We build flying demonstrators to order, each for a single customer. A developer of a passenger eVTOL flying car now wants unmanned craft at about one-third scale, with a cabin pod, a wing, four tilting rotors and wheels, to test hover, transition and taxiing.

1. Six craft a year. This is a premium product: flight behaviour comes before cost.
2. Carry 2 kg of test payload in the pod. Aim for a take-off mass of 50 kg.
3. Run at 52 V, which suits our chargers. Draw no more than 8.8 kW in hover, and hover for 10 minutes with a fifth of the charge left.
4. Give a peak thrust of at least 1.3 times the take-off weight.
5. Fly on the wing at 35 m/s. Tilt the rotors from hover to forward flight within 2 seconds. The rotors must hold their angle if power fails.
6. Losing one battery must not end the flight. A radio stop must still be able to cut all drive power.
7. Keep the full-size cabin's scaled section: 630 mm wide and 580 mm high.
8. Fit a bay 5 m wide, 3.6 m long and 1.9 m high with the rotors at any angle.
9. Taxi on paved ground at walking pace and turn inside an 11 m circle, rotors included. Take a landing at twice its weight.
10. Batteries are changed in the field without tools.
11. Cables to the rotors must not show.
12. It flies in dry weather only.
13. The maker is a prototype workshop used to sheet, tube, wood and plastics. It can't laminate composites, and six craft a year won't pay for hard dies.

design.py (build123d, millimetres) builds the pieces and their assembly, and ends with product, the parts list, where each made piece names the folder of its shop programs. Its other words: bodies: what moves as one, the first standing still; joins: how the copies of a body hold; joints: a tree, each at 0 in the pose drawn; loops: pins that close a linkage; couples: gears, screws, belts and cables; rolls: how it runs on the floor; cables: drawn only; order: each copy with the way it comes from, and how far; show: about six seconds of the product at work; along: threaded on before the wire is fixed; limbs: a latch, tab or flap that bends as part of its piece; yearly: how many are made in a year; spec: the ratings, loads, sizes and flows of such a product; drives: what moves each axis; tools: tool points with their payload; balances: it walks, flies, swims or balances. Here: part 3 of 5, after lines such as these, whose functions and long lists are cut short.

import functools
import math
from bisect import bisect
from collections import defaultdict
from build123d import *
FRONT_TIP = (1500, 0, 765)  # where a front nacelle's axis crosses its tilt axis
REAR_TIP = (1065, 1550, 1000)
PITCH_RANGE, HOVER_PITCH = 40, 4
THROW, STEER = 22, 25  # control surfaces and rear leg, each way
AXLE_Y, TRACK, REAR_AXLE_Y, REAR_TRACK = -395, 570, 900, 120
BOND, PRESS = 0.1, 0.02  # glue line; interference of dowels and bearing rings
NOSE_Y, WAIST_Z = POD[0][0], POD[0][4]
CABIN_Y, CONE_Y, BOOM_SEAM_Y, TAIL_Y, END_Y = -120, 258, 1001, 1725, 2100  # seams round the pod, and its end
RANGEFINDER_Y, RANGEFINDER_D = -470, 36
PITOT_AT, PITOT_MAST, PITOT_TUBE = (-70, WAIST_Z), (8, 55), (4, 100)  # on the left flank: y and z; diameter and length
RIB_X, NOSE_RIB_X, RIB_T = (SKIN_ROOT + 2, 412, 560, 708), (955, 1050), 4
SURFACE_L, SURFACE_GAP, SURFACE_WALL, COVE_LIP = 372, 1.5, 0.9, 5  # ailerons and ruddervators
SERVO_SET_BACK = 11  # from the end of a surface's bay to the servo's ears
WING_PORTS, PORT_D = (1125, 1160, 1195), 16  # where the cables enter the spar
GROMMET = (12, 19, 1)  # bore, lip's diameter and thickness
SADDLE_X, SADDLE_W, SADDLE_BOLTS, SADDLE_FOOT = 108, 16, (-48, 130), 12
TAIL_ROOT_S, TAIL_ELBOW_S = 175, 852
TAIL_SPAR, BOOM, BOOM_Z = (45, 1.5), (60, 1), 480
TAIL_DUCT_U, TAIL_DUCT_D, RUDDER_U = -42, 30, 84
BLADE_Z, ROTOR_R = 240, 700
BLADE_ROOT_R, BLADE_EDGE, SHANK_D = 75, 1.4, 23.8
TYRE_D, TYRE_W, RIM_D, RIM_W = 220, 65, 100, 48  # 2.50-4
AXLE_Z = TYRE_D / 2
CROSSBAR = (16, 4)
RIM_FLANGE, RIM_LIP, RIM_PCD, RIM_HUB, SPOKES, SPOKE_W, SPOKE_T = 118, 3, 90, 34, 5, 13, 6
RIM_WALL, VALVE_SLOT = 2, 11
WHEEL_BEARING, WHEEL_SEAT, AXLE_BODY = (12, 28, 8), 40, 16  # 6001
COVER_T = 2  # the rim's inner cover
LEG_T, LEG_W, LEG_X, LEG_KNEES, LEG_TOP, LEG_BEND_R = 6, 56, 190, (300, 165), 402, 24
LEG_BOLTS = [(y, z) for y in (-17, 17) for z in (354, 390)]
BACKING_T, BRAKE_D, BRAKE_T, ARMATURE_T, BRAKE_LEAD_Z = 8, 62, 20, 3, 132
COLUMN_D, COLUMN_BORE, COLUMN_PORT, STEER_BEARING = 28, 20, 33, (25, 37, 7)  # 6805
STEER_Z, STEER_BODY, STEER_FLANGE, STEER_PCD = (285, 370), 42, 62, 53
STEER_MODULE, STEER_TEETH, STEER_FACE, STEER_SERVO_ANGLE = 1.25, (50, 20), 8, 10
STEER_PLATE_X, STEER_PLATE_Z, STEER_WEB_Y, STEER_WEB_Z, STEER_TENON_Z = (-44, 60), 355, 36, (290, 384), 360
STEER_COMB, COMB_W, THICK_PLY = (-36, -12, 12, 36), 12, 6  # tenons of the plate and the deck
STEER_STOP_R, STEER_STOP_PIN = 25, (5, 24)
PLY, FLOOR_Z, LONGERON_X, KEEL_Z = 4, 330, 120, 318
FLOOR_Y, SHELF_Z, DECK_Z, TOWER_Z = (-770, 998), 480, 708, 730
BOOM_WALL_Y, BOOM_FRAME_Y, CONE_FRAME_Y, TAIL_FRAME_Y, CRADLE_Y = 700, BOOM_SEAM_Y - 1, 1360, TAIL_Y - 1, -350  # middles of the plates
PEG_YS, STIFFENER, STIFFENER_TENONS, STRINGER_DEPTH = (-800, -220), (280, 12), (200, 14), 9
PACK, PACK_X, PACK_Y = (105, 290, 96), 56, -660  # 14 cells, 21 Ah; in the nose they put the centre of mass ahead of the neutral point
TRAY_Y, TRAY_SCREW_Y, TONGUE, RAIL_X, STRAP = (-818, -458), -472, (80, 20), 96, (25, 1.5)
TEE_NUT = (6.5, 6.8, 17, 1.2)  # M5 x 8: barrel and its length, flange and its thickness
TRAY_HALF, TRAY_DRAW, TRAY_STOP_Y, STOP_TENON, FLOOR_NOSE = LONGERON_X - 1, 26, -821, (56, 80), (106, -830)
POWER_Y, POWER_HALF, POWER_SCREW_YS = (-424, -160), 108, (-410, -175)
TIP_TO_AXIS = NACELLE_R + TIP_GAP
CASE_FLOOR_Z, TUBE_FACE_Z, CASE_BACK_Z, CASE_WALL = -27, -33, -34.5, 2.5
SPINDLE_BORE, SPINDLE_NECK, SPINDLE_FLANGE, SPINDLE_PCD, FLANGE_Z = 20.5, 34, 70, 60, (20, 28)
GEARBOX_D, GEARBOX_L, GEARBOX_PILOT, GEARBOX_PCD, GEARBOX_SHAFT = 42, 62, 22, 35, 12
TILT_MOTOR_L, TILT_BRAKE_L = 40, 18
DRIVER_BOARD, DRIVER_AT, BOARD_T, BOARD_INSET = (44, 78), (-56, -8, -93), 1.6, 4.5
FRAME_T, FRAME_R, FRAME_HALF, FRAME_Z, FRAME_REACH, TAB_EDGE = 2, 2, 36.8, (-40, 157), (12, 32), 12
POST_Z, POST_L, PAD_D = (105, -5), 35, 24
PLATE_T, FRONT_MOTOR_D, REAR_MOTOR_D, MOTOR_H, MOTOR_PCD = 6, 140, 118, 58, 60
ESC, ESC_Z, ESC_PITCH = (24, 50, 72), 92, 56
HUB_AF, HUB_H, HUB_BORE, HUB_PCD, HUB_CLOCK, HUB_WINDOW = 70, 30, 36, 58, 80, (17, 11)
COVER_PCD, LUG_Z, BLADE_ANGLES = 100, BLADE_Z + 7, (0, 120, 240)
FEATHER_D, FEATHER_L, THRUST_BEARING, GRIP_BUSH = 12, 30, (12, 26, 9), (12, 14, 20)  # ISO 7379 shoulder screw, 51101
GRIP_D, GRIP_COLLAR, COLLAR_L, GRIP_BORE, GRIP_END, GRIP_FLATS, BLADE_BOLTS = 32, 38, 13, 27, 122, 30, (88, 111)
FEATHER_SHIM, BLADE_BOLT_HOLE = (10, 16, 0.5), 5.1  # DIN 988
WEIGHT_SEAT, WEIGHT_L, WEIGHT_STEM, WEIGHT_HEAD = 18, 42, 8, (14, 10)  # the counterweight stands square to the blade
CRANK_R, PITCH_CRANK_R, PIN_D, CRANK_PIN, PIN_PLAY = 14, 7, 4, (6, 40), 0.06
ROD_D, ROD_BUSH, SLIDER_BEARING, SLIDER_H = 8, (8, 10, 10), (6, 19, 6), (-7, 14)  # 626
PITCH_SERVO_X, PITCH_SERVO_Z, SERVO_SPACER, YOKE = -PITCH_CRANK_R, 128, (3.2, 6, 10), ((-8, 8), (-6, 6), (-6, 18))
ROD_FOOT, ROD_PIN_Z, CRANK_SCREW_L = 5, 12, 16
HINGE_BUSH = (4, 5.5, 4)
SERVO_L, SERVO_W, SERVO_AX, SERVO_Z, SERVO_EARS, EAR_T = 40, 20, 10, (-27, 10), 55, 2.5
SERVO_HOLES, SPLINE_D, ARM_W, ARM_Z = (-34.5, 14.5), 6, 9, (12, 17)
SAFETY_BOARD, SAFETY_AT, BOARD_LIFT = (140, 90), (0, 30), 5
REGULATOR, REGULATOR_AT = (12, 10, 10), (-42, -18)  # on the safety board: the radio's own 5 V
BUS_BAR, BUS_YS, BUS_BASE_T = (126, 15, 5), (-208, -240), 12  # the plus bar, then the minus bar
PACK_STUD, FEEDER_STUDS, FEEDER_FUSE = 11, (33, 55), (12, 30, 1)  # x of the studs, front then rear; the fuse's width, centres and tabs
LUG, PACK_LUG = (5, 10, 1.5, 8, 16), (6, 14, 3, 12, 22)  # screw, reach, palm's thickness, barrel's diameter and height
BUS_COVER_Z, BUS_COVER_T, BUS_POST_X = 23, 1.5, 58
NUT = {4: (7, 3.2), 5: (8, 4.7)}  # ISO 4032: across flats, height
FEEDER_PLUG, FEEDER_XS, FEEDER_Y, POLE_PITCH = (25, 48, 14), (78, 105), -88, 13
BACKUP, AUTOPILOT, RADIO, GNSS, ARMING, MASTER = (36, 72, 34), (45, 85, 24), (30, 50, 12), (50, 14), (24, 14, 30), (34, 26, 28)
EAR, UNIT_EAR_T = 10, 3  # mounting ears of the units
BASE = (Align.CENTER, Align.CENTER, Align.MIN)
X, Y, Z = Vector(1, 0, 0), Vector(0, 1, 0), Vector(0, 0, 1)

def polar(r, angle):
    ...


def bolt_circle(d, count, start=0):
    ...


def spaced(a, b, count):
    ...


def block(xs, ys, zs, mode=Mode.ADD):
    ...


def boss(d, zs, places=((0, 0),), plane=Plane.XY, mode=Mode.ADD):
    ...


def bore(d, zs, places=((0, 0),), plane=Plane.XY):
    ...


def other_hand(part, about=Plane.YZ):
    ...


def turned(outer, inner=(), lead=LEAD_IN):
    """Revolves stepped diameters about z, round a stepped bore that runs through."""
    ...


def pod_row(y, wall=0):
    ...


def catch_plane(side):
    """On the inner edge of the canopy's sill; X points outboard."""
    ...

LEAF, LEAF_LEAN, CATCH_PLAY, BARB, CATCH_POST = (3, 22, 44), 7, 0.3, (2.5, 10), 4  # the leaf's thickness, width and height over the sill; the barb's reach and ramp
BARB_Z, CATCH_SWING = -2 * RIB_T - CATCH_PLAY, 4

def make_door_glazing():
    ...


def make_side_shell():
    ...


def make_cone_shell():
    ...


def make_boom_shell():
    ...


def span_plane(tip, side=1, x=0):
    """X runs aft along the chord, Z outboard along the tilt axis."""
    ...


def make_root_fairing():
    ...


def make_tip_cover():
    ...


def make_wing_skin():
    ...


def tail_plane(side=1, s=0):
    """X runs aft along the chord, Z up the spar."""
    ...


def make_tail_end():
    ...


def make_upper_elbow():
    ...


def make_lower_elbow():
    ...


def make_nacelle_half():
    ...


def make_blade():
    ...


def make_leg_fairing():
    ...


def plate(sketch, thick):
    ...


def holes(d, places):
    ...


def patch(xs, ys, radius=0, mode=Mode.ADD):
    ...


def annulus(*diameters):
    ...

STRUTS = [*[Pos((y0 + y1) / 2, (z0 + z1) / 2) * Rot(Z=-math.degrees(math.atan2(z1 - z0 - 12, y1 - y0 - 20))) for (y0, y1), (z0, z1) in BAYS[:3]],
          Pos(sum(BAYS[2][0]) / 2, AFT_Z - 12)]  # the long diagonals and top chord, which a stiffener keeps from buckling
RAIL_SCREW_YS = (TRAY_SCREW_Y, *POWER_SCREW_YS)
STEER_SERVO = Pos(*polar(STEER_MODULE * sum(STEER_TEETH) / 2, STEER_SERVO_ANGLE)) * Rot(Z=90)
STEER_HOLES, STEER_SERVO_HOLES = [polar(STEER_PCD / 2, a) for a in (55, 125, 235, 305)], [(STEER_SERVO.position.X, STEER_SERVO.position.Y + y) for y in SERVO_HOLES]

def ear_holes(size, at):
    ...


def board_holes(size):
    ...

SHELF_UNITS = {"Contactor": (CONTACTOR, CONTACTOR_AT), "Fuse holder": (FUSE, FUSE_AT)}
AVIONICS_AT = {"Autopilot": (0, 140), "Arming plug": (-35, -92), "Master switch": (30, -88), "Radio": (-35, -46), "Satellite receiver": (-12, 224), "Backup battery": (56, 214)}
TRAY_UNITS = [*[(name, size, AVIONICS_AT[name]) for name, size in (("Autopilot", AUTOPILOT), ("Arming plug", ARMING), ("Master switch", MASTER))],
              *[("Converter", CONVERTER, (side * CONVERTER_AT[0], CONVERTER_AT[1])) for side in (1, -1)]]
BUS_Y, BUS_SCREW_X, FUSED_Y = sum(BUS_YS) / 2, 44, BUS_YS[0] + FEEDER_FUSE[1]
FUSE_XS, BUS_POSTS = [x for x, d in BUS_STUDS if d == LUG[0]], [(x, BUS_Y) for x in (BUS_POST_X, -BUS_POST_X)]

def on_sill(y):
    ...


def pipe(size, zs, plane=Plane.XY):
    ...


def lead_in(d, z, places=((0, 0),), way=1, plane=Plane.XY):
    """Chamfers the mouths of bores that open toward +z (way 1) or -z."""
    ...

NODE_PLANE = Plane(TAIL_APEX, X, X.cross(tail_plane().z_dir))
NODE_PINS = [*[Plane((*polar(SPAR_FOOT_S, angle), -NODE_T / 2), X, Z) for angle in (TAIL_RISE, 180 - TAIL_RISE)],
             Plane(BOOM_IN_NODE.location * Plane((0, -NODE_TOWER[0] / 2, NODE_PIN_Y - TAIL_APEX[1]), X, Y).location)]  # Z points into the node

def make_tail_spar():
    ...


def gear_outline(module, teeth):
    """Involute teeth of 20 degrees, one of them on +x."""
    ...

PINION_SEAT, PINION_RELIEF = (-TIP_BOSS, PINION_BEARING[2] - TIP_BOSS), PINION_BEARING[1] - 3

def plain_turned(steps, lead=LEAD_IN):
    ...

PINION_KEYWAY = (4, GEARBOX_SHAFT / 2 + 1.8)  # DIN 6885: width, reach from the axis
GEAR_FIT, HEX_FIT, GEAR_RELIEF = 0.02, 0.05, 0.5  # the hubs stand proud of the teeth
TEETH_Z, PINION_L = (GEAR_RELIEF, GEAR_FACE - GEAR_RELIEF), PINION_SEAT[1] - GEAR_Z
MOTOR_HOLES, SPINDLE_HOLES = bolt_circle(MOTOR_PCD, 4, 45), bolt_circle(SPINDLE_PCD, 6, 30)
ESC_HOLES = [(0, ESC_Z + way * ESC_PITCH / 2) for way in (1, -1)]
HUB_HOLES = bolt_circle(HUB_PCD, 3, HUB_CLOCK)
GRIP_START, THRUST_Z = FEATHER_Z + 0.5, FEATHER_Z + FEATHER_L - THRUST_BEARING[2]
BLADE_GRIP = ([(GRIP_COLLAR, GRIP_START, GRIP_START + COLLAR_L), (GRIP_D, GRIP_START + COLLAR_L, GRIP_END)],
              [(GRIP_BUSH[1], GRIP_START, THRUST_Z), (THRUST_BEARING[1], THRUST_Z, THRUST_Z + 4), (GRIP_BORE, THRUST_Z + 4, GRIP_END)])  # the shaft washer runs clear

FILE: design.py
FERRULE = ([(GRIP_BORE - 0.05, BLADE_ROOT_R, GRIP_END)], [(SHANK_D + 2 * BOND, BLADE_ROOT_R, GRIP_END)])
COUNTERWEIGHT = ([(WEIGHT_STEM, 0, WEIGHT_L - WEIGHT_HEAD[1]), (WEIGHT_HEAD[0], WEIGHT_L - WEIGHT_HEAD[1], WEIGHT_L)], [(5.2, 0, WEIGHT_L)])
WEIGHT_PLANE = Plane((0, WEIGHT_SEAT, GRIP_START + COLLAR_L / 2), X, Y)
GRIP_PINS, GRIP_PIN_DEPTH, GRIP_FLAT_Z = [polar(CRANK_R, hand * PITCH_RANGE / 2) for hand in (1, -1)], 8, BLADE_BOLTS[0] - 10  # one hole for each hand of rotor


def make_blade_grip():
    with BuildPart() as grip:
        turned(*BLADE_GRIP)
        bore(CRANK_PIN[0] - PRESS, (GRIP_START, GRIP_START + GRIP_PIN_DEPTH + 2), GRIP_PINS)
        block((-GRIP_D, GRIP_D), (WEIGHT_SEAT, GRIP_COLLAR), (GRIP_START, GRIP_START + COLLAR_L), Mode.SUBTRACT)
        bore(5, (GRIP_BUSH[1] / 2 - WEIGHT_SEAT - 1, 0), plane=WEIGHT_PLANE)
        for way in (1, -1):
            block((-GRIP_D, GRIP_D), (way * GRIP_FLATS / 2, way * GRIP_D), (GRIP_FLAT_Z, GRIP_END), Mode.SUBTRACT)
        bore(BLADE_BOLT_HOLE, (-GRIP_D, GRIP_D), [(0, z) for z in BLADE_BOLTS], Plane.XZ)
    return grip.part


def make_blade_ferrule():
    with BuildPart() as ferrule:  # bonded on the shank: the bolts bear on it, not on the wood
        turned(*FERRULE)
        bore(BLADE_BOLT_HOLE, (-GRIP_D, GRIP_D), [(0, z) for z in BLADE_BOLTS], Plane.XZ)
    return ferrule.part


def make_counterweight():
    with BuildPart() as weight:  # offsets the blade's own twist toward fine pitch
        turned(COUNTERWEIGHT[0], lead=0.2)
        bore(COUNTERWEIGHT[1][0][0], (0, WEIGHT_L))
    return weight.part


SLIDER_SEAT, SLIDER_NECK, SLIDER_CLIP = 5, 20.5, (20, 1, -2.2, -4.1)  # DIN 472 for a bore of 19: groove, thickness, width of its back and of its lugs
PITCH_SLIDER = ([(HUB_BORE - 0.08, SLIDER_H[0], 9), (25, 9, SLIDER_H[1])], [(16, SLIDER_H[0], SLIDER_SEAT), (SLIDER_BEARING[1] - PRESS / 2, SLIDER_SEAT, SLIDER_H[1])])
ROD_SHOULDER = BLADE_Z - PITCH_SERVO_Z + SLIDER_SEAT
ROD_THREAD_Z, ROD_WASHER = ROD_SHOULDER + SLIDER_BEARING[2] - 0.5, (5.3, 10, 1)
PITCH_ROD = ([(ROD_D, ROD_FOOT, ROD_SHOULDER), (SLIDER_BEARING[0], ROD_SHOULDER, ROD_THREAD_Z), (5, ROD_THREAD_Z, ROD_THREAD_Z + 10)], [])


def make_pitch_slider():
    half, clip = (CRANK_PIN[0] + PIN_PLAY) / 2, SLIDER_SEAT + SLIDER_BEARING[2]
    with BuildPart() as slider:
        turned(*PITCH_SLIDER)
        with BuildSketch(Plane.XZ):
            patch((SLIDER_NECK / 2, HUB_BORE), (-half, half))
        revolve(axis=Axis.Z, mode=Mode.SUBTRACT)
        bore(SLIDER_CLIP[0], (clip, clip + SLIDER_CLIP[1] + 0.1))
    return slider.part


def make_pitch_rod():
    with BuildPart() as rod:
        turned(*PITCH_ROD, 0.1)
        bore(PIN_D - PRESS, (-ROD_D, ROD_D), [(0, ROD_PIN_Z)], Plane.YZ)
    return rod.part


def make_pitch_yoke():
    xs, ys, zs = YOKE
    with BuildPart() as yoke:  # pinned to the rod; a spanner holds it while the rod's nut is tightened
        with BuildSketch(Plane.XZ.offset(-ys[1])):
            patch(xs, zs, 2)
            with Locations((-1, 0)):
                SlotCenterToCenter(3, PIN_D + PIN_PLAY, mode=Mode.SUBTRACT)
        extrude(amount=ys[1] - ys[0])
        bore(ROD_D + GEAR_FIT, (ROD_FOOT, zs[1]))
        lead_in(ROD_D + GEAR_FIT, zs[1])
        bore(PIN_D - PRESS, xs, [(0, ROD_PIN_Z)], Plane.YZ)
    return yoke.part


# ======== Undercarriage
LEG_LINE = [(LONGERON_X + PLY + LEG_T / 2, LEG_TOP), (LONGERON_X + PLY + LEG_T / 2, LEG_KNEES[0]), (LEG_X + LEG_T / 2, LEG_KNEES[1]), (LEG_X + LEG_T / 2, AXLE_Z - 20)]
LEG_CORNER = 20


def make_front_leg():
    with BuildPart() as leg:  # a flat spring leg inside the fairing
        with BuildLine(Plane.XZ) as middle:
            FilletPolyline(*LEG_LINE, radius=LEG_BEND_R + LEG_T / 2)
        with BuildSketch(Plane((LEG_LINE[0][0], 0, LEG_TOP))):
            Rectangle(LEG_T, LEG_W)
        sweep(path=middle.wire())
        fillet(leg.edges().filter_by(Axis.X).group_by(Axis.Z)[0], LEG_CORNER)
        bore(6.6, (0, LEG_X), LEG_BOLTS, Plane.YZ)
        bore(10.2, (0, TRACK), [(0, AXLE_Z)], Plane.YZ)
    return leg.part


def make_backing_plate():
    with BuildSketch() as outline:
        patch((-LEG_W / 2, LEG_W / 2), (LEG_BOLTS[0][1] - 10, LEG_BOLTS[1][1] + 10), 9)
        holes(6, LEG_BOLTS)
        holes(30, [(0, (LEG_BOLTS[0][1] + LEG_BOLTS[1][1]) / 2)])
    return plate(outline.sketch, BACKING_T)


def make_crossbar():
    with BuildPart() as bar:
        pipe(CROSSBAR, (-LEG_X, LEG_X))
        for way in (1, -1):
            bore(10, (way * LEG_X, way * (LEG_X - 22)))
            bore(8.5, (way * LEG_X, way * (LEG_X - 26)))
    return bar.part


def wheel_seat(track):
    """An axle's steps under a wheel: bearing seat, relief, M8."""
    start = (track - RIM_W) / 2
    return [(WHEEL_BEARING[0], start, start + WHEEL_SEAT - 1), (6, start + WHEEL_SEAT - 1, start + WHEEL_SEAT + 1.5), (8, start + WHEEL_SEAT + 1.5, start + WHEEL_SEAT + 15.5)]


STUB_AXLE = ([(10, LEG_X - 17, LEG_X + LEG_T), (AXLE_BODY, LEG_X + LEG_T, (TRACK - RIM_W) / 2), *wheel_seat(TRACK)], [])
REAR_AXLE = ([*[(d, -b, -a) for d, a, b in wheel_seat(REAR_TRACK)[::-1]], (AXLE_BODY, (RIM_W - REAR_TRACK) / 2, (REAR_TRACK - RIM_W) / 2), *wheel_seat(REAR_TRACK)], [])
AXLE_FLATS, AXLE_WASHER = (14, 223, (TRACK - RIM_W) / 2), (8.4, 21, 4)  # flats for the spanner and the brake: across, from, to; DIN 7349


def make_stub_axle():
    with BuildPart() as axle:
        turned(*STUB_AXLE)
        for way in (1, -1):
            block((-AXLE_BODY, AXLE_BODY), (way * AXLE_FLATS[0] / 2, way * AXLE_BODY), AXLE_FLATS[1:], Mode.SUBTRACT)
    return axle.part


def make_rear_axle():
    return plain_turned(REAR_AXLE)


RIM_HOLES, RIM_FACE = bolt_circle(RIM_PCD, SPOKES, 180 / SPOKES), RIM_W / 2 + RIM_LIP
HUB_EYE, VALVE_Z = 22, 9
WHEEL_SPACER = ([(AXLE_BODY, 0, WHEEL_SEAT - 2 * WHEEL_BEARING[2])], [(WHEEL_BEARING[0] + 0.2, 0, WHEEL_SEAT - 2 * WHEEL_BEARING[2])])


def spoke_windows(inner, outer):
    with BuildSketch() as windows:
        Circle(outer / 2)
        Circle(inner / 2, mode=Mode.SUBTRACT)
        with PolarLocations(RIM_D / 4, SPOKES, 180 / SPOKES):
            Rectangle(RIM_D / 2, SPOKE_W, mode=Mode.SUBTRACT)
        fillet(windows.vertices(), 3.5)
    return windows.sketch


def make_rim():
    with BuildPart() as rim:
        boss(RIM_D, (-RIM_W / 2, RIM_FACE))
        boss(RIM_FLANGE, (RIM_W / 2, RIM_FACE))
        with BuildSketch(Plane.XY.offset(-RIM_W / 2)) as well:
            Circle(RIM_D / 2 - RIM_WALL)
            holes(8, RIM_HOLES)
            fillet([v for v in well.vertices() if abs(v.Y) > 1 and math.hypot(v.X, v.Y) > RIM_D / 2 - RIM_WALL - 1e-3], 5.5)
            holes(RIM_HUB, [(0, 0)])
        extrude(amount=RIM_W + RIM_LIP - SPOKE_T, mode=Mode.SUBTRACT)
        extrude(spoke_windows(RIM_HUB + 4, RIM_D - 2 * RIM_WALL - 6), RIM_FACE, dir=Z, mode=Mode.SUBTRACT)
        block((RIM_D / 2 - 6, RIM_D), (-VALVE_SLOT / 2, VALVE_SLOT / 2), (-RIM_W / 2, VALVE_Z + 5), Mode.SUBTRACT)
        bore(WHEEL_BEARING[1] - PRESS, (-RIM_W / 2, WHEEL_SEAT - RIM_W / 2))
        bore(HUB_EYE, (0, RIM_FACE))
        lead_in(WHEEL_BEARING[1] - PRESS, -RIM_W / 2, way=-1)
        bore(4, (-RIM_W / 2, 10 - RIM_W / 2), RIM_HOLES)
        bore(3.3, (-RIM_W / 2, 12 - RIM_W / 2), RIM_HOLES)
    return rim.part


def make_rim_filler():
    zs = -RIM_W / 2 + BOND, VALVE_Z - 5.3
    with BuildPart() as filler:  # closes the valve's slot under the inner tube, and stands on the hub
        pipe((RIM_D - BOND, RIM_WALL), zs)
        block((0, RIM_D / 2 - 1), (-1, 1), zs)
        boss(RIM_HUB + 4, zs)
        block((0, RIM_D), (BOND - VALVE_SLOT / 2, VALVE_SLOT / 2 - BOND), zs, Mode.INTERSECT)
        bore(RIM_HUB + BOND, zs)
    return filler.part


def make_rim_cover():
    with BuildSketch() as cover:  # the rim's inner flange
        Circle(RIM_FLANGE / 2)
        holes(HUB_EYE, [(0, 0)])
        holes(4.5, RIM_HOLES)
        with PolarLocations(0, SPOKES):
            SlotArc(Edge.make_three_point_arc(*(polar(39.5, a) for a in (-17, 0, 17))), 15, mode=Mode.SUBTRACT)
    return plate(cover.sketch, COVER_T)


def make_wheel_spacer():
    return plain_turned(WHEEL_SPACER)


STEER_PIN_Z, STEER_TOP = STEER_Z[1] + STEER_FACE + 6, STEER_Z[1] + STEER_FACE + 11
STEER_HOUSING = ([(STEER_BODY, STEER_Z[0], STEER_PLATE_Z - 6), (STEER_FLANGE, STEER_PLATE_Z - 6, STEER_PLATE_Z), (STEER_BODY, STEER_PLATE_Z, STEER_Z[1])],
                 [(STEER_BEARING[1] - PRESS, STEER_Z[0], STEER_Z[0] + STEER_BEARING[2]), (STEER_BEARING[1] - 2.4, STEER_Z[0] + STEER_BEARING[2], STEER_Z[1] - STEER_BEARING[2]), (STEER_BEARING[1] - PRESS, STEER_Z[1] - STEER_BEARING[2], STEER_Z[1])])
REAR_LEG = ([(COLUMN_D, AXLE_Z - 18, STEER_Z[0]), (STEER_BEARING[0] + PRESS / 2, STEER_Z[0], STEER_TOP)], [(COLUMN_BORE, AXLE_Z - 18, STEER_TOP)])
STEER_GEAR = ([(COLUMN_D, STEER_Z[1], STEER_Z[1] + 1), (STEER_MODULE * (STEER_TEETH[0] + 2), STEER_Z[1] + 1, STEER_Z[1] + 1 + STEER_FACE), (32, STEER_Z[1] + 1 + STEER_FACE, STEER_TOP)], [(STEER_BEARING[0] + GEAR_FIT, STEER_Z[1], STEER_TOP)])


def make_steering_housing():
    with BuildPart() as housing:
        turned(*STEER_HOUSING)
        bore(4, (STEER_PLATE_Z - 6, STEER_PLATE_Z), STEER_HOLES)
    return housing.part


def make_rear_leg():
    with BuildPart() as leg:
        turned(*REAR_LEG)
        bore(AXLE_BODY + 0.03, (-COLUMN_D, COLUMN_D), [(0, AXLE_Z)], Plane.YZ)
        bore(PIN_D - PRESS, (-COLUMN_D, COLUMN_D), [(0, STEER_PIN_Z)], Plane.YZ)
    return leg.part


def make_steering_gear():
    under, rim, hub = STEER_GEAR[0]
    with BuildPart() as wheel:
        extrude(Pos(0, 0, rim[1]) * gear_outline(STEER_MODULE, STEER_TEETH[0]), STEER_FACE, dir=Z)
        boss(under[0], under[1:])
        boss(hub[0], hub[1:])
        bore(STEER_GEAR[1][0][0], (STEER_Z[1], STEER_TOP))
        lead_in(STEER_GEAR[1][0][0], STEER_Z[1], way=-1)
        lead_in(STEER_GEAR[1][0][0], STEER_TOP)
        bore(PIN_D - PRESS, (-hub[0], hub[0]), [(0, STEER_PIN_Z)], Plane.YZ)
        bore(STEER_STOP_PIN[0] - PRESS, rim[1:], [(-STEER_STOP_R, 0)])
    return wheel.part


# ======== Pieces of the other hand
def make_left_door_glazing():
    return other_hand(make_door_glazing())


def make_left_side_shell():
    with BuildPart() as shell:
        add(other_hand(make_side_shell()))
        bore(PITOT_MAST[0] + 2 * BOND, (-400, 0), [PITOT_AT], Plane.YZ)
    return shell.part


def make_left_cone_shell():
    return other_hand(make_cone_shell())


def make_left_boom_shell():
    return other_hand(make_boom_shell())


def make_left_root_fairing():
    return other_hand(make_root_fairing())


def make_left_tail_end():
    return other_hand(make_tail_end())


def make_left_upper_elbow():
    return other_hand(make_upper_elbow())


def make_left_lower_elbow():
    return other_hand(make_lower_elbow())


def make_left_leg_fairing():
    return other_hand(make_leg_fairing())


def make_left_tail_spar():
    return other_hand(make_tail_spar(), Plane.XZ)


def make_other_nacelle_half():
    return other_hand(make_nacelle_half(), Plane.XZ)


def make_other_wing_skin():
    return other_hand(make_wing_skin(), Plane.XZ)


def make_other_tip_cover():
    return other_hand(make_tip_cover(), Plane.XZ)


def make_clockwise_blade():
    return other_hand(make_blade(), Plane.XZ)


# ======== Bought parts
HEX_KEY = {3: 2.5, 4: 3, 5: 4, 6: 5, 8: 6}


def hexagon(across, zs, mode=Mode.ADD):
    with BuildSketch(Plane.XY.offset(zs[0])) as outline:
        RegularPolygon(across / 2, 6, major_radius=False)
    extrude(outline.sketch, zs[1] - zs[0], dir=Z, mode=mode)


def make_cap_screw(d, length):
    with BuildPart() as screw:  # ISO 4762
        boss(d, (-length, 0))
        boss({3: 5.5, 4: 7, 5: 8.5, 6: 10, 8: 13}[d], (0, d))
        hexagon(HEX_KEY[d], (0.45 * d, d), Mode.SUBTRACT)
    return screw.part


def make_button_screw(length):
    with BuildPart() as screw:  # ISO 7380 M4
        boss(4, (-length, 0))
        boss(7.6, (0, 0.6))
        with Locations((0, 0, 0.6)):
            Cone(3.8, 1.9, 1.6, align=BASE)
        hexagon(2.5, (0.9, 2.2), Mode.SUBTRACT)
    return screw.part


def make_sunk_screw(length):
    with BuildPart() as screw:  # ISO 10642 M4
        boss(4, (-length, 0))
        with Locations((0, 0, -2.48)):
            Cone(2, 4.48, 2.48, align=BASE)
        hexagon(2.5, (-1.8, 0), Mode.SUBTRACT)
    return screw.part


def make_tapping_screw(length):
    with BuildPart() as screw:
        boss(2.9, (2.3 - length, 0))
        with Locations((0, 0, -length)):
            Cone(0.3, 1.45, 2.3, align=BASE)
        boss(5.5, (0, 1.4))
        with Locations((0, 0, 1.4)):
            Cone(2.75, 1.8, 1, align=BASE)
            Box(2.8, 0.7, 2, align=BASE, mode=Mode.SUBTRACT)
            Box(0.7, 2.8, 2, align=BASE, mode=Mode.SUBTRACT)
    return screw.part


def make_lock_nut(d):
    across, high, top = {3: (5.5, 2.4, 4), 5: (8, 4.7, 6.2), 8: (13, 6.8, 9.2)}[d]
    with BuildPart() as nut:  # ISO 7040
        hexagon(across, (0, high))
        boss(0.87 * across, (high, top))
        bore(d, (0, top))
    return nut.part


def make_nut(d):
    across, high = NUT[d]
    with BuildPart() as nut:  # ISO 4032
        hexagon(across, (0, high))
        bore(d, (0, high))
    return nut.part


def make_grommet(spar):
    eye, lip, thick = GROMMET
    with BuildPart() as wall:
        pipe(spar, (-lip, lip))
        bore(PORT_D, (0, spar[0]), plane=Plane.YZ)
    with BuildPart() as grommet:  # as it lies in the tube's wall
        pipe((spar[0] + 2 * thick, spar[1] + 2 * thick), (-lip, lip), Plane((0, 0, 0), Y, Z))
        boss(lip, (0, spar[0]), plane=Plane.YZ, mode=Mode.INTERSECT)
        add(wall.part, mode=Mode.SUBTRACT)
        bore(eye, (0, spar[0]), plane=Plane.YZ)
    return grommet.part


def make_ring(inner, outer, high):
    with BuildPart() as ring:  # washers, bushes, sleeves and rings
        boss(outer, (0, high))
        bore(inner, (0, high))
    return ring.part


def make_bush(size):
    return make_ring(size[0] + 0.05, *size[1:])  # its bore once it is pressed in


def make_dowel(d, length):
    return plain_turned(([(d, 0, length)], []), 0.4)


def make_circlip(groove, thick, back, lugs):
    with BuildSketch() as ears:
        add(annulus(groove, groove + 2 * lugs))
        patch((0, groove), (-5.5, 5.5), mode=Mode.INTERSECT)
    with BuildSketch() as clip:
        add(annulus(groove, groove + 2 * back))
        add(ears.sketch)
        patch((0, groove), (-1.5, 1.5), mode=Mode.SUBTRACT)
        holes(2, [(math.sqrt(((groove + lugs) / 2) ** 2 - y * y), y) for y in (3.5, -3.5)])
    return plate(clip.sketch, thick)


def race(size):
    return size[0] + 0.32 * (size[1] - size[0])


def make_inner_ring(size):
    return plain_turned(([(race(size), 0, size[2])], [(size[0], 0, size[2])]), 0.2)


def make_outer_ring(size):
    seal = size[1] - 0.3 * (size[1] - size[0])
    with BuildPart() as ring:  # with its balls and seals
        turned([(size[1], 0, size[2])], [(race(size) + 0.1, 0, size[2])], 0.3)
        bore(seal, (0, 0.3))
        bore(seal, (size[2] - 0.3, size[2]))
    return ring.part


def make_tee_nut():
    barrel, length, flange, thick = TEE_NUT
    with BuildPart() as nut:
        boss(flange, (-thick, 0))
        boss(barrel, (0, length))
        bore(5, (-thick, length))
    return nut.part


def make_thumb_screw():
    return plain_turned(([(5, -16, 0), (10, 0, 7.5), (20, 7.5, 11.5)], []))  # DIN 464 M5

def make_post():
    with BuildPart() as post:
        hexagon(7, (0, POST_L))
        boss(4, (-6, 0))
        bore(4, (POST_L - 10, POST_L))
    return post.part


def make_feathering_screw():
    with BuildPart() as screw:
        boss(10, (-16, 0))
        boss(FEATHER_D - 0.03, (0, FEATHER_L))
        boss(18, (FEATHER_L, FEATHER_L + 9))
        hexagon(6, (FEATHER_L + 4, FEATHER_L + 9), Mode.SUBTRACT)
    return screw.part


def make_crank_screw():
    with BuildPart() as screw:
        boss(3, (-4, 0))
        boss(PIN_D - 0.02, (0, CRANK_SCREW_L))
        boss(7, (CRANK_SCREW_L, CRANK_SCREW_L + 3))
        hexagon(2, (CRANK_SCREW_L + 1, CRANK_SCREW_L + 3), Mode.SUBTRACT)
    return screw.part


def make_v_ring():
    r = SPINDLE_NECK / 2 - 0.5  # it is stretched onto the spindle
    with BuildPart() as seal:
        with BuildSketch(Plane.XZ):
            Polygon((r, 1.5), (r + 3.4, 0), (r + 4, 0), (r + 1.5, 2), (r + 4, 2), (r + 3, 6), (r, 6), align=None)  # 7.5 wide when free
        revolve(axis=Axis.Z)
    return seal.part


def make_gearbox_case():
    with BuildPart() as case:
        turned([(GEARBOX_D, -GEARBOX_L, 0), (GEARBOX_PILOT - 0.04, 0, 3)], [(34, -GEARBOX_L, -18), (GEARBOX_SHAFT + 0.1, -18, 3)])
        bore(4, (-10, 0), bolt_circle(GEARBOX_PCD, 4, 45))
    return case.part


def make_gearbox_output():
    end = PINION_SEAT[1] - CASE_BACK_Z
    with BuildPart() as output:  # planet carriers, shaft and key
        turned([(33, 1 - GEARBOX_L, -18.1), (GEARBOX_SHAFT, -18.1, end)])
        bore(6.1, (-GEARBOX_L, 12 - GEARBOX_L))
        block((0, PINION_KEYWAY[1] - 0.3), (-PINION_KEYWAY[0] / 2, PINION_KEYWAY[0] / 2), (end - PINION_L + 1, end - 1))
    return output.part


def make_tilt_stator():
    return plain_turned(([(GEARBOX_D - 2, -TILT_MOTOR_L, 0)], [(6.1, -TILT_MOTOR_L, 5 - TILT_MOTOR_L), (21, 5 - TILT_MOTOR_L, -5), (6.1, -5, 0)]))


def make_tilt_rotor():
    back = -TILT_MOTOR_L
    return plain_turned(([(28, back - 4, back - 1), (6, back - 1, back + 5.1), (20, back + 5.1, -5.1), (6, -5.1, 11)], []), 0)  # brake disc, magnets, sun gear


def make_tilt_brake():
    with BuildPart() as brake:
        turned([(37, -TILT_BRAKE_L, 0)])
        bore(30, (-4.2, 0))
    return brake.part


def make_motor_base():
    with BuildPart() as base:
        turned([(84, 0, 10), (36, 10, 43.9)], [(ROD_BUSH[1] + GEAR_FIT, 0, 4.5), (20.1, 4.5, 43.9)])  # the rod's bush is its pilot
        bore(5, (0, 10), MOTOR_HOLES)
        bore(16, (0, 10), bolt_circle(56, 4))
    return base.part


def make_motor_windings(d):
    with BuildPart() as stator:
        with BuildSketch(Plane.XY.offset(12)):
            Circle(d / 2 - 7)
            holes(36, [(0, 0)])
            with PolarLocations(d / 2 - 13, 24):
                Rectangle(18, 4, mode=Mode.SUBTRACT)
            holes(14, bolt_circle(54, 8))
        extrude(amount=30)
    return stator.part


def make_motor_bell(d):
    with BuildPart() as bell:
        turned([(d, 11, MOTOR_H), (HUB_BORE - 0.05, MOTOR_H, MOTOR_H + 3)], [(d - 13, 11, 44), (10, 44, MOTOR_H + 3)])
        pipe((20, 5), (5, 45))  # hollow shaft for the pitch rod
        bore(5, (MOTOR_H - 12, MOTOR_H), HUB_HOLES)
        bore(3, (MOTOR_H - 8, MOTOR_H), bolt_circle(COVER_PCD, 3, 60))
        bore(22, (44, MOTOR_H), bolt_circle(92, 6, 30))  # for the cooling air
    return bell.part


def make_speed_controller():
    with BuildPart() as esc:
        block((0, ESC[0]), (-ESC[1] / 2, ESC[1] / 2), (ESC_Z - ESC[2] / 2, ESC_Z + ESC[2] / 2))
        for y in spaced(-18, 12, 6):  # cooling fins
            block((ESC[0] - 5, ESC[0]), (y - 2, y + 2), (ESC_Z - ESC[2] / 2 + 8, ESC_Z + ESC[2] / 2), Mode.SUBTRACT)
        bore(3, (0, 8), ESC_HOLES, Plane.YZ)
    return esc.part


def make_servo_case():
    middle = SERVO_AX - SERVO_L / 2
    with BuildPart() as case:
        for long, zs in ((SERVO_L, SERVO_Z), (SERVO_EARS, (0, EAR_T))):
            with BuildSketch(Plane((middle, 0, zs[0]))):
                RectangleRounded(long, SERVO_W, 2)
            extrude(amount=zs[1] - zs[0])
        boss(13, (SERVO_Z[1], SERVO_Z[1] + 1.5))
        bore(SPLINE_D + 0.1, (2, ARM_Z[0]))
        bore(4.2, (0, EAR_T), [(x, 0) for x in SERVO_HOLES])
    return case.part


def make_servo_output():
    return plain_turned(([(SPLINE_D, 2.1, ARM_Z[1])], []), 0.3)


def make_servo_arm(reach, eye):
    with BuildPart() as arm:
        with BuildSketch(Plane.XY.offset(ARM_Z[0])):
            with Locations((reach / 2, 0)):
                SlotCenterToCenter(reach, ARM_W)
            holes(SPLINE_D, [(0, 0)])
            holes(eye, [(reach, 0)])
        extrude(amount=ARM_Z[1] - ARM_Z[0])
    return arm.part


def make_steering_pinion():
    with BuildPart() as pinion:
        extrude(gear_outline(STEER_MODULE, STEER_TEETH[1]), STEER_FACE, dir=Z)
        bore(SPLINE_D, (0, STEER_FACE))
    return pinion.part


TYRE_MIDDLE, TYRE_TALL = (TYRE_D + RIM_D) / 4, (TYRE_D - RIM_D) / 2


def tyre_section(wall):
    with BuildSketch(Plane.XZ) as section:
        with Locations((TYRE_MIDDLE, 0)):
            RectangleRounded(TYRE_TALL - 2 * wall, TYRE_W - 2 * wall, 26 - wall)
    return section.sketch.faces()


def make_tyre():
    with BuildPart() as tyre:  # with its inner tube and valve
        revolve(tyre_section(0), Axis.Z)
        pipe((RIM_FLANGE + 8, (RIM_FLANGE + 8 - RIM_D) / 2), (-RIM_W / 2, RIM_W / 2))
        for way in (1, -1):
            bore(RIM_FLANGE + 2, (way * RIM_W / 2, way * TYRE_W))
            with PolarLocations(0, 20, 4.5 * way):  # block tread
                with Locations(Location((TYRE_D / 2 - 2, 0, way * 20), (0, -way * 32, 0))):
                    Box(10, 6, 30, mode=Mode.SUBTRACT)
        boss(8, (RIM_D / 2 - 12, RIM_D / 2 + 2), [(0, VALVE_Z)], Plane.YZ)
        boss(9, (VALVE_Z - 5, RIM_FACE), [(RIM_D / 2 - 12, 0)])
    return tyre.part


def make_brake_magnet():
    with BuildSketch() as eye:
        Circle(AXLE_BODY / 2 + BOND / 2)
        Rectangle(2 * AXLE_BODY, AXLE_FLATS[0] + BOND, mode=Mode.INTERSECT)
    with BuildPart() as magnet:
        boss(BRAKE_D, (0, BRAKE_T))
        extrude(eye.sketch, BRAKE_T, dir=Z, mode=Mode.SUBTRACT)
    return magnet.part


def make_box(size, ears=False):
    with BuildPart() as unit:  # a closed electrical unit
        with BuildSketch():
            RectangleRounded(*size[:2], 4)
        extrude(amount=size[2])
        if ears:
            block((-6, 6), (-size[1] / 2 - EAR, size[1] / 2 + EAR), (0, UNIT_EAR_T))
            bore(3.4, (0, UNIT_EAR_T), ear_holes(size, (0, 0)))
    return unit.part


def make_strap():
    with BuildPart() as strap:
        for more, mode in ((STRAP[1], Mode.ADD), (0, Mode.SUBTRACT)):
            block((-STRAP[0] / 2, STRAP[0] / 2), (-PACK[1] / 2 - more, PACK[1] / 2 + more), (-PLY - more, PACK[2] + more), mode)
    return strap.part


def make_lug(screw, reach, palm, barrel, high):
    with BuildPart() as lug:
        with BuildSketch():
            with Locations((reach / 2, 0)):
                SlotCenterToCenter(reach, barrel + 2)
            holes(screw + 0.3, [(0, 0)])
        extrude(amount=palm)
        boss(barrel, (0, high), [(reach, 0)])
    return lug.part


def make_feeder_fuse():
    wide, centres, tab = FEEDER_FUSE
    with BuildPart() as fuse:  # ISO 8820-5, type SF30
        with BuildSketch():
            patch((-wide / 2, wide / 2), (-5.5, centres + 5.5), 3)
            holes(5.3, [(0, 0), (0, centres)])
        extrude(amount=tab)
        block((-wide / 2 - 1, wide / 2 + 1), (centres / 2 - 5.5, centres / 2 + 5.5), (-3, 4))
    return fuse.part


def make_master_switch():
    with BuildPart() as switch:
        add(make_box(MASTER, True))
        boss(12, (0, MASTER[2] + 8))
        boss(5, (0, MASTER[2] + 24))
    return switch.part


def make_pitot():
    (mast, high), (tube, long) = PITOT_MAST, PITOT_TUBE
    with BuildPart() as probe:  # its pressure sensor lies in the mast
        boss(mast, (-10, high + tube))
        boss(20, (0, 2))
        boss(tube, (0, long), [(0, high)], Plane.YZ)
    return probe.part


def make_rangefinder():
    return plain_turned(([(RANGEFINDER_D, 0, 26)], []), 3)


# ======== Layout, in the order of assembly
# Every metal thread without a lock nut gets thread locker. Gears, pitch slider and crank pins are greased.
PLACES, BODIES = defaultdict(list), defaultdict(list, airframe=[])
JOINS, GROUPS, JOINTS, COUPLES, LOOPS, DRIVES, ROLLING, CABLES, LIMBS = ([] for _ in range(9))
SIDES = {"right": 1, "left": -1}
HERE, FLIP = Location(), Rot(180, 0, 0)
STATIONS = {"right front": (FRONT_TIP, 1, 60, 1), "left front": (FRONT_TIP, -1, 108, -1), "right rear": (REAR_TIP, 1, 65, -1), "left rear": (REAR_TIP, -1, 57, 1)}  # tip, side, a blade's bearing, hand


def numbers(vector):
    return [round(v, 6) for v in vector]


def at_holes(places, z, turn=HERE):
    return [Pos(x, y, z) * turn for x, y in places]


class Bench:
    """A sub-assembly with its own origin: it notes each copy's place, body, joins and way in."""

    def __init__(self, name, origin=HERE, body="airframe"):
        self.name, self.origin, self.body, self.steps = name, origin, body, []

    def aside(self, name, place=HERE, body=None):
        return Bench(f"{self.name} {name}", self.origin * place, body or self.body)

    def moved(self, place, body=None):
        """The same sub-assembly, worked on from another origin."""
        view = Bench(self.name, self.origin * place, body or self.body)
        view.steps = self.steps
        return view

    def point(self, *at):
        return (self.origin * Pos(*at)).position

    def way(self, vector):
        return numbers(self.point(*vector) - self.origin.position)

    def put(self, name, places=HERE, body=None, **joins):
        copies = []
        for place in places if isinstance(places, list) else [places]:
            PLACES[name].append(self.origin * place)
            copies.append(f"{name}-{len(PLACES[name])}")
            JOINS.extend([copies[-1], other, how] for how, others in joins.items() for other in others)
        BODIES[body or self.body] += copies
        return copies

    def step(self, copies, *moves):
        """The moves lead from the copies' place outward."""
        if len(moves) == 1:
            self.steps.append({"put": copies, "from": self.way(moves[0].normalized()), "travel": round(moves[0].length)})
        else:
            self.steps.append({"put": copies, **({"path": [self.way(move) for move in moves]} if moves else {})})
        return copies

    def fit(self, name, places=HERE, *moves, body=None, **joins):
        return self.step(self.put(name, places, body, **joins), *moves)

    def bolt(self, places, head, nut, length=12, **joins):
        self.fit(f"Screw M3x{length}", at_holes(places, head), Z * 60, **joins)
        self.fit("Lock nut M3", at_holes(places, nut, FLIP), Z * -40)

    def take(self, group, *moves):
        GROUPS.append({"group": group.name, "steps": group.steps})
        self.step(["@" + group.name], *moves)

    def joint(self, name, on, at=(0, 0, 0), axis=Z, kind="hinge", **more):
        JOINTS.append({"name": name, "type": kind, "on": on, "moves": name, "at": numbers(self.point(*at)), "axis": self.way(axis), **more})
        return name

    def bearing(self, name, place, move, seat, inner_body):
        outer, inner = self.put(f"{name} outer ring", place, press=seat), self.put(f"{name} inner ring", place, inner_body)
        self.step(outer + inner, move)
        return inner

    def servo(self, joint, body, *moves, gearing=1):
        case, output = self.put("Servo case"), self.put("Servo output", body=body)
        DRIVES.append({"joint": joint, "by": self.step(case + output, *moves), "rated": 2 * gearing, "peak": 4 * gearing, "speed": 200 / gearing})
        return output


def join(how, copies, others):
    JOINS.extend([a, b, how] for a in copies for b in others)


def meshed(bearing, teeth, pinion_teeth):
    """The angle of a pinion that stands at that bearing from a wheel."""
    return bearing + 180 + (bearing * teeth + 180) / pinion_teeth


def bulkhead(y):
    return Plane.XZ.offset(-y - PLY / 2).location


def outward(side, x, y, z):
    return Plane((side * x, y, z), Z, X * side).location


def stud(pole, x):
    """A lug's place on the plus (0) or minus (1) side of the power shelf; X points to its barrel. A feeder's plus lug lies behind its fuse."""
    fused = pole == 0 and abs(x) in FEEDER_STUDS
    return Pos(x, FUSED_Y if fused else BUS_YS[pole], BUS_BASE_T + FEEDER_FUSE[2] * fused) * Rot(Z=(90, -90)[pole])


SERVO_BOLTS = [(x, 0) for x in SERVO_HOLES]
SHELF_TOP, FLOOR_TOP, POWER_TOP = SHELF_Z + PLY, FLOOR_Z + PLY, FLOOR_Z + 3 * PLY
PITCH_SERVO_Y = FRAME_HALF - FRAME_T - SERVO_SPACER[2]
BRAKE_Z = -RIM_W / 2 - COVER_T - ARMATURE_T - 0.3 - BRAKE_T
RANGEFINDER_Z = round(pod_row(RANGEFINDER_Y)[1]) - 12
PITOT_X = -pod_row(CABIN_Y)[0]
ON_SEAM = Plane.YZ.offset(-THICK_PLY / 2).location
SHELL_LANDS = {"side shell": ["Cabin frame", "Wing frame", "Front keel"], "cone shell": ["Wing frame", "Boom frame", "Front spine", "Front keel", "Rear keel"],
               "boom shell": ["Boom frame", "Cone frame", "Tail frame", "Rear spine", "Rear keel"], "tail end": ["Tail frame"]}
craft = Bench("craft")


def lay_frame():
    left = craft.fit("Longeron", Plane.YZ.offset(-LONGERON_X - PLY).location)
    plates = [craft.fit(name, place, X * 30, glue=left)[0] for name, place in (("Floor", Pos(Z=FLOOR_Z)), ("Wing deck", Pos(Z=DECK_Z)), ("Boom wall", bulkhead(BOOM_WALL_Y)))]
    plates += lay_avionics(left)
    craft.fit("Tray stop", bulkhead(TRAY_STOP_Y), Z * 20, glue=["Floor-1"])
    mount = craft.aside("steering mount", Pos(Y=REAR_AXLE_Y))
    housing = mount.fit("Steering housing")
    mount.bearing("Steering bearing", Pos(Z=STEER_Z[0]), Z * -20, housing, "steering")
    mount.bearing("Steering bearing", Pos(Z=STEER_Z[1] - STEER_BEARING[2]), Z * 20, housing, "steering")
    carriers = mount.fit("Steering plate", Pos(Z=STEER_PLATE_Z), Z * 30)
    mount.fit("Screw M4x10", at_holes(STEER_HOLES, STEER_PLATE_Z + PLY), Z * 30)
    carriers = carriers + mount.fit("Steering deck", Pos(Z=STEER_WEB_Z[0]), Z * -20, glue=housing)
    plates += [mount.fit("Steering web", bulkhead(way * STEER_WEB_Y), Y * way * 20, glue=carriers + left)[0] for way in (1, -1)]
    craft.take(mount, X * 30)
    sides = left + craft.fit("Longeron", Plane.YZ.offset(LONGERON_X).location, X * 30, glue=plates)
    craft.fit("Cabin frame", bulkhead(CABIN_Y), Y * -730, glue=sides)
    craft.fit("Wing frame", bulkhead(CONE_Y), Y * 760, glue=sides)
    for side, longeron in zip((-1, 1), sides):
        face = Plane.YZ.offset(side * (LONGERON_X + PLY)).location
        craft.fit("Stiffener", [face * strut * Rot(X=90 * side) * Pos(Z=-PLY / 2) for strut in STRUTS], X * side * 20, glue=[longeron])
        craft.fit("Nut plate", [Pos(side * SADDLE_X, y, DECK_Z - BACKING_T) for y in SADDLE_BOLTS], Z * -30, glue=["Wing deck-1", longeron])
    craft.fit("Tee nut M5", [Pos(side * RAIL_X, y, FLOOR_Z) for side in (1, -1) for y in RAIL_SCREW_YS], Z * -30, press=["Floor-1"])
    craft.fit("Battery rail", [Pos(side * RAIL_X, 0, FLOOR_TOP) for side in (1, -1)], Z * 250, glue=["Floor-1"])
    craft.fit("Gear cradle", bulkhead(CRADLE_Y), Z * -110, glue=sides)
    craft.fit("Front spine", ON_SEAM, Z * 40, glue=["Wing frame-1"])
    craft.fit("Front keel", ON_SEAM, Z * -40, glue=["Cabin frame-1", "Wing frame-1"])


def lay_boom():
    frame = craft.fit("Boom frame", bulkhead(BOOM_FRAME_Y), Y * 30, glue=["Longeron-1", "Longeron-2"])
    boom = craft.fit("Boom", Plane((0, 0, BOOM_Z), X, Y).location, Y * 330, glue=frame + ["Boom wall-1"])
    craft.fit("Cone frame", bulkhead(CONE_FRAME_Y), Y * 560, glue=boom)
    craft.fit("Tail frame", bulkhead(TAIL_FRAME_Y), Y * 200, glue=boom)
    fork = craft.aside("tail node", NODE_PLANE.location)
    node = fork.fit("Tail node", glue=boom)
    fork.fit("Dowel 6x12", [pin.location for pin in NODE_PINS[:2]], Z * -20, press=node)
    craft.take(fork, Y * 110)
    craft.fit("Dowel 6x12", NODE_PLANE.location * NODE_PINS[2].location, Z * 20, press=node)
    for name, way in (("Rear spine", 1), ("Rear keel", -1)):
        craft.fit(name, ON_SEAM, Z * way * 13, X * 220, glue=frame + ["Cone frame-1", "Tail frame-1"])


def lay_power():
    shelf = craft.aside("power shelf", Pos(Z=POWER_TOP))
    shelf.fit("Power shelf", Pos(Z=-PLY))
    base = shelf.fit("Bus base", HERE, Z * 60)
    shelf.bolt([(BUS_SCREW_X, BUS_Y), (-BUS_SCREW_X, BUS_Y)], UNIT_EAR_T, -PLY)
    shelf.fit("Bus bar", [Pos(0, y, BUS_BASE_T - BUS_BAR[2]) for y in BUS_YS], Z * 40, glue=base)
    shelf.fit("Nut M5", [Pos(x, FUSED_Y, BUS_BASE_T - NUT[5][1]) for x in FUSE_XS], Z * 40, glue=base)
    for name, x in zip(("Feeder fuse", "Rear feeder fuse"), FEEDER_STUDS):
        shelf.fit(name, [Pos(side * x, BUS_YS[0], BUS_BASE_T) for side in (1, -1)], Z * 40)
    shelf.fit("Screw M5x8", [Pos(x, BUS_YS[0], BUS_BASE_T + FEEDER_FUSE[2]) for x in FUSE_XS], Z * 40)
    for name, size, screw, x in (("Pack lug", PACK_LUG, "Screw M6x10", PACK_STUD), ("Cable lug", LUG, "Screw M5x8", FEEDER_STUDS[0]), ("Rear cable lug", LUG, "Screw M5x8", FEEDER_STUDS[1])):
        studs = [stud(pole, side * x) for pole in (0, 1) for side in (1, -1)]
        shelf.fit(name, studs, Z * 40)
        shelf.fit(screw, [place * Pos(Z=size[2]) for place in studs], Z * 40)
    shelf.fit("Bus cover", HERE, Z * 40)
    shelf.fit("Tapping screw 9.5", at_holes(BUS_POSTS, BUS_COVER_Z + BUS_COVER_T), Z * 30)
    for name, (size, (x, y)) in SHELF_UNITS.items():
        shelf.fit(name, [Pos(x, y), Pos(-x, y)], Z * 60)
        shelf.bolt(ear_holes(size, (x, y)) + ear_holes(size, (-x, y)), UNIT_EAR_T, -PLY)
    craft.take(shelf, Z * 250)
    craft.fit("Screw M5x16", [Pos(side * RAIL_X, y, POWER_TOP) for side in (1, -1) for y in POWER_SCREW_YS], Z * 220)


def lay_batteries():
    battery = craft.aside("battery", Pos(Z=POWER_TOP))
    tray = battery.fit("Battery tray", Pos(Z=-PLY))
    for side in (1, -1):
        pack = battery.fit("Battery pack", Pos(side * PACK_X, PACK_Y), Z * 30)
        battery.steps.append({"put": battery.put("Battery strap", Pos(side * PACK_X, PACK_Y), tie=pack + tray), "in_place": "threaded"})
    craft.take(battery, Y * TRAY_DRAW, Z * 330)  # in and out through the open cabin
    craft.fit("Thumb screw", [battery.origin * Pos(side * RAIL_X, TRAY_SCREW_Y) for side in (1, -1)], Z * 220)


def lay_avionics(longeron):
    bench = craft.aside("avionics", Pos(Z=SHELF_TOP))
    tray = bench.fit("Avionics tray", Pos(Z=-PLY), glue=longeron)
    for name, size, at in TRAY_UNITS:
        bench.fit(name, Pos(*at), Z * 60)
        bench.bolt(ear_holes(size, at), UNIT_EAR_T, -PLY)
    for name in ("Radio", "Satellite receiver", "Backup battery"):
        bench.fit(name, Pos(*AVIONICS_AT[name]) * Rot(Z=90), Z * 60, glue=tray)
    bench.fit("Feeder connector", [Pos(side * x, FEEDER_Y) for side in (1, -1) for x in FEEDER_XS], Z * 40, glue=tray)  # its socket half is bonded; the plug pulls out aft
    board = bench.moved(Pos(*SAFETY_AT))
    board.fit("Board spacer", at_holes(board_holes(SAFETY_BOARD), 0), Z * 40)
    circuit = board.fit("Safety board", Pos(Z=BOARD_LIFT), Z * 40)
    board.fit("Regulator", Pos(*REGULATOR_AT, BOARD_LIFT + BOARD_T), Z * 40, glue=circuit)  # and soldered
    board.bolt(board_holes(SAFETY_BOARD), BOARD_LIFT + BOARD_T, -PLY, 16)
    craft.take(bench, X * 30)
    return tray


def lay_wheel(bench, name, place, axle, braked):
    hub = bench.moved(place)
    wheel = Bench(name, hub.origin, hub.joint(name, bench.body))
    inner_z, outer_z = -RIM_W / 2, WHEEL_SEAT - RIM_W / 2
    rim = wheel.fit("Rim")
    ROLLING.append([name, *wheel.fit("Tyre", HERE, Z * -70, press=rim)])  # its air pressure holds it on the rim
    wheel.fit("Rim filler", HERE, Z * -50)
    wheel.bearing("Wheel bearing", Pos(Z=outer_z - WHEEL_BEARING[2]), Z * -60, rim, bench.body)
    wheel.fit("Wheel spacer", Pos(Z=inner_z + WHEEL_BEARING[2]), Z * -50, body=bench.body)
    wheel.bearing("Wheel bearing", Pos(Z=inner_z), Z * -30, rim, bench.body)
    cover = wheel.fit("Rim cover", Pos(Z=inner_z - COVER_T), Z * -20)
    wheel.fit("Button screw M4x8", at_holes(RIM_HOLES, inner_z - COVER_T, FLIP), Z * -20)
    if braked:
        wheel.fit("Brake armature", Pos(Z=inner_z - COVER_T - ARMATURE_T), Z * -20, glue=cover)
        hub.fit("Brake magnet", Pos(Z=BRAKE_Z), Z * 90, glue=axle)  # on the axle's flats, bonded against a feeler gauge
    hub.take(wheel, Z * 70)
    hub.fit("Washer M8", Pos(Z=outer_z), Z * 30)
    hub.fit("Lock nut M8", Pos(Z=outer_z + AXLE_WASHER[2]), Z * 30)


def lay_steering():
    column, plate_top = craft.moved(Pos(Y=REAR_AXLE_Y)), STEER_PLATE_Z + PLY
    steering = column.joint("steering", "airframe", (0, 0, STEER_Z[0]), range=[-STEER, STEER])
    strut = column.aside("rear leg", body=steering)
    leg = strut.fit("Rear leg", press=["Steering bearing inner ring-1", "Steering bearing inner ring-2"])
    strut.fit("Rear fairing", HERE, Z * -190, glue=leg)
    axle = strut.fit("Rear axle", outward(1, 0, 0, AXLE_Z), X * 120, glue=leg)
    for word, side in SIDES.items():
        lay_wheel(strut, f"{word} rear wheel", outward(side, REAR_TRACK / 2, 0, AXLE_Z), axle, False)
    column.take(strut, Z * -100)
    wheel = column.fit("Steering gear", HERE, Z * 200, body=steering)
    column.fit("Dowel 5x24", Pos(-STEER_STOP_R, 0, STEER_PLATE_Z + 0.5), Z * 200, body=steering, press=wheel)  # meets the plate only past the controller's range
    column.fit("Dowel 4x30", outward(1, -15, 0, STEER_PIN_Z), X * -40, body=steering, press=wheel + leg)
    servo = column.moved(Pos(Z=plate_top) * STEER_SERVO)
    shaft = servo.joint("steering pinion", "airframe")
    output = servo.servo(steering, shaft, Z * 250, gearing=STEER_TEETH[0] / STEER_TEETH[1])
    servo.fit("Screw M3x8", at_holes(SERVO_BOLTS, EAR_T), Z * 60)
    pinion = servo.fit("Steering pinion", Pos(Z=STEER_Z[1] + 1 - plate_top) * Rot(Z=meshed(STEER_SERVO_ANGLE, *STEER_TEETH) - 90), Z * 30, body=shaft, press=output)
    COUPLES.append({"follows": shaft, "drive": steering, "ratio": -STEER_TEETH[0] / STEER_TEETH[1], "between": pinion + wheel})


def lay_front_gear():
    gear = craft.aside("front gear", Pos(Y=AXLE_Y))
    gear.fit("Crossbar", outward(1, 0, 0, AXLE_Z))
    for word, side in SIDES.items():
        strut = gear.aside(f"{word} leg")
        strut.fit("Front leg", Rot(Z=90 - 90 * side))
        strut.fit(f"{word.title()} leg fairing", HERE, Vector(50 * side, 0, -245), glue=["Cabin tub-1"])
        gear.take(strut, X * side * 110)
        axle = gear.fit("Stub axle", outward(side, 0, 0, AXLE_Z), X * side * 60)
        lay_wheel(gear, f"{word} front wheel", outward(side, TRACK / 2, 0, AXLE_Z), axle, True)
    craft.take(gear, Z * -180)
    for side, longeron in ((1, "Longeron-2"), (-1, "Longeron-1")):
        root = craft.moved(Pos(Y=AXLE_Y) * Rot(Z=90 - 90 * side) * Plane.YZ.location)
        root.fit("Backing plate", Pos(Z=LONGERON_X - BACKING_T), Y * 180, glue=[longeron])
        root.fit("Screw M6x16", at_holes(LEG_BOLTS, LONGERON_X + PLY + LEG_T), Z * 200)


def lay_shells():
    for word, side in SIDES.items():
        for name, lands in SHELL_LANDS.items():  # every seam lies on a frame, spine or keel, so the pod is a closed tube
            shell = craft.fit(f"{word.title()} {name}", HERE, X * side * 330, glue=[f"{land}-1" for land in lands])
        root = craft.moved(tail_plane(side, TAIL_ROOT_S - BOND - HINGE_BUSH[2]).location)
        root.fit("Hinge bush", Pos(X=RUDDER_U), Z * 20, glue=shell)
    lengths = list(SHELL_LANDS)
    for name in lengths:
        join("glue", [f"Right {name}-1"], [f"Left {name}-1"])
    for word in ("Right", "Left"):
        for ahead, behind in zip(lengths, lengths[1:]):
            join("glue", [f"{word} {ahead}-1"], [f"{word} {behind}-1"])
    craft.fit("Hatch", HERE, Z * 30, glue=["Right cone shell-1", "Left cone shell-1"])
    tub = craft.fit("Cabin tub", HERE, Z * -280, glue=["Cabin frame-1", "Gear cradle-1"])
    craft.fit("Rangefinder", Pos(0, RANGEFINDER_Y, RANGEFINDER_Z), Z * -40, glue=tub)
    craft.fit("Airspeed probe", Plane((PITOT_X, *PITOT_AT), -Y, -X).location, X * -30, glue=["Left side shell-1"])


def lay_cabin():
    for word, side in SIDES.items():
        craft.fit(f"{word.title()} door glazing", HERE, Vector(-30 * side, 0, 260), glue=["Cabin tub-1"])
    pegs = [p for y in PEG_YS for p in on_sill(y)]
    sill = craft.fit("Sill", Pos(Z=WAIST_Z - RIB_T), Z * 330, glue=["Cabin tub-1", "Cabin frame-1"])
    craft.fit("Dowel 6x12", at_holes(pegs, WAIST_Z - RIB_T), Z * 20, glue=sill)
    hood = craft.aside("canopy", body=craft.joint("canopy", "airframe", (*pegs[0], WAIST_Z + 2), kind="slide", range=[0, 330], comes_out=True, holds_by="hand", after={f"{word} catch": CATCH_SWING for word in SIDES}))
    canopy = hood.fit("Canopy")
    sill = hood.fit("Canopy sill", Pos(Z=WAIST_Z), Z * -20, glue=canopy)
    thick, wide, high = LEAF
    for word, side in SIDES.items():
        seat = hood.moved(catch_plane(side).location)
        (catch,) = seat.fit("Canopy catch", HERE, X * -30, Z * -80, glue=sill)
        LIMBS.append({"name": f"{word} catch", "of": catch, "box": [[-2 * thick, -wide / 2 - 1, BARB_Z - BARB[1] - 1], [LEAF_LEAN, wide / 2 + 1, high - 1]],
                      "at": numbers(seat.point(LEAF_LEAN - thick / 2, 0, high - 1)), "axis": seat.way(Y), "range": [0, CATCH_SWING]})
    craft.take(hood, Z * 330)


def lay_surface(bench, name, piece):
    """At the servo's origin: the surface that its arm turns."""
    bench.joint(name, "airframe", range=[-THROW, THROW])
    flap = Bench(name, bench.origin, name)
    surface = flap.fit(piece, Pos(Z=SERVO_SET_BACK + SURFACE_GAP))
    flap.fit("Dowel 4x16", Pos(Z=SERVO_SET_BACK + SURFACE_GAP + SURFACE_L - 10), Z * 20, glue=surface)
    return flap, flap.fit("Servo arm", HERE, Z * -20, glue=surface)


def tip_origin(station):
    tip, side, *_ = STATIONS[station]
    return span_plane(tip, side, tip[0] - TIP_TO_AXIS).location


def nacelle_origin(station):
    tip, side, *_ = STATIONS[station]
    return Pos(side * tip[0], *tip[1:]) * Rot(Z=90 - 90 * side)
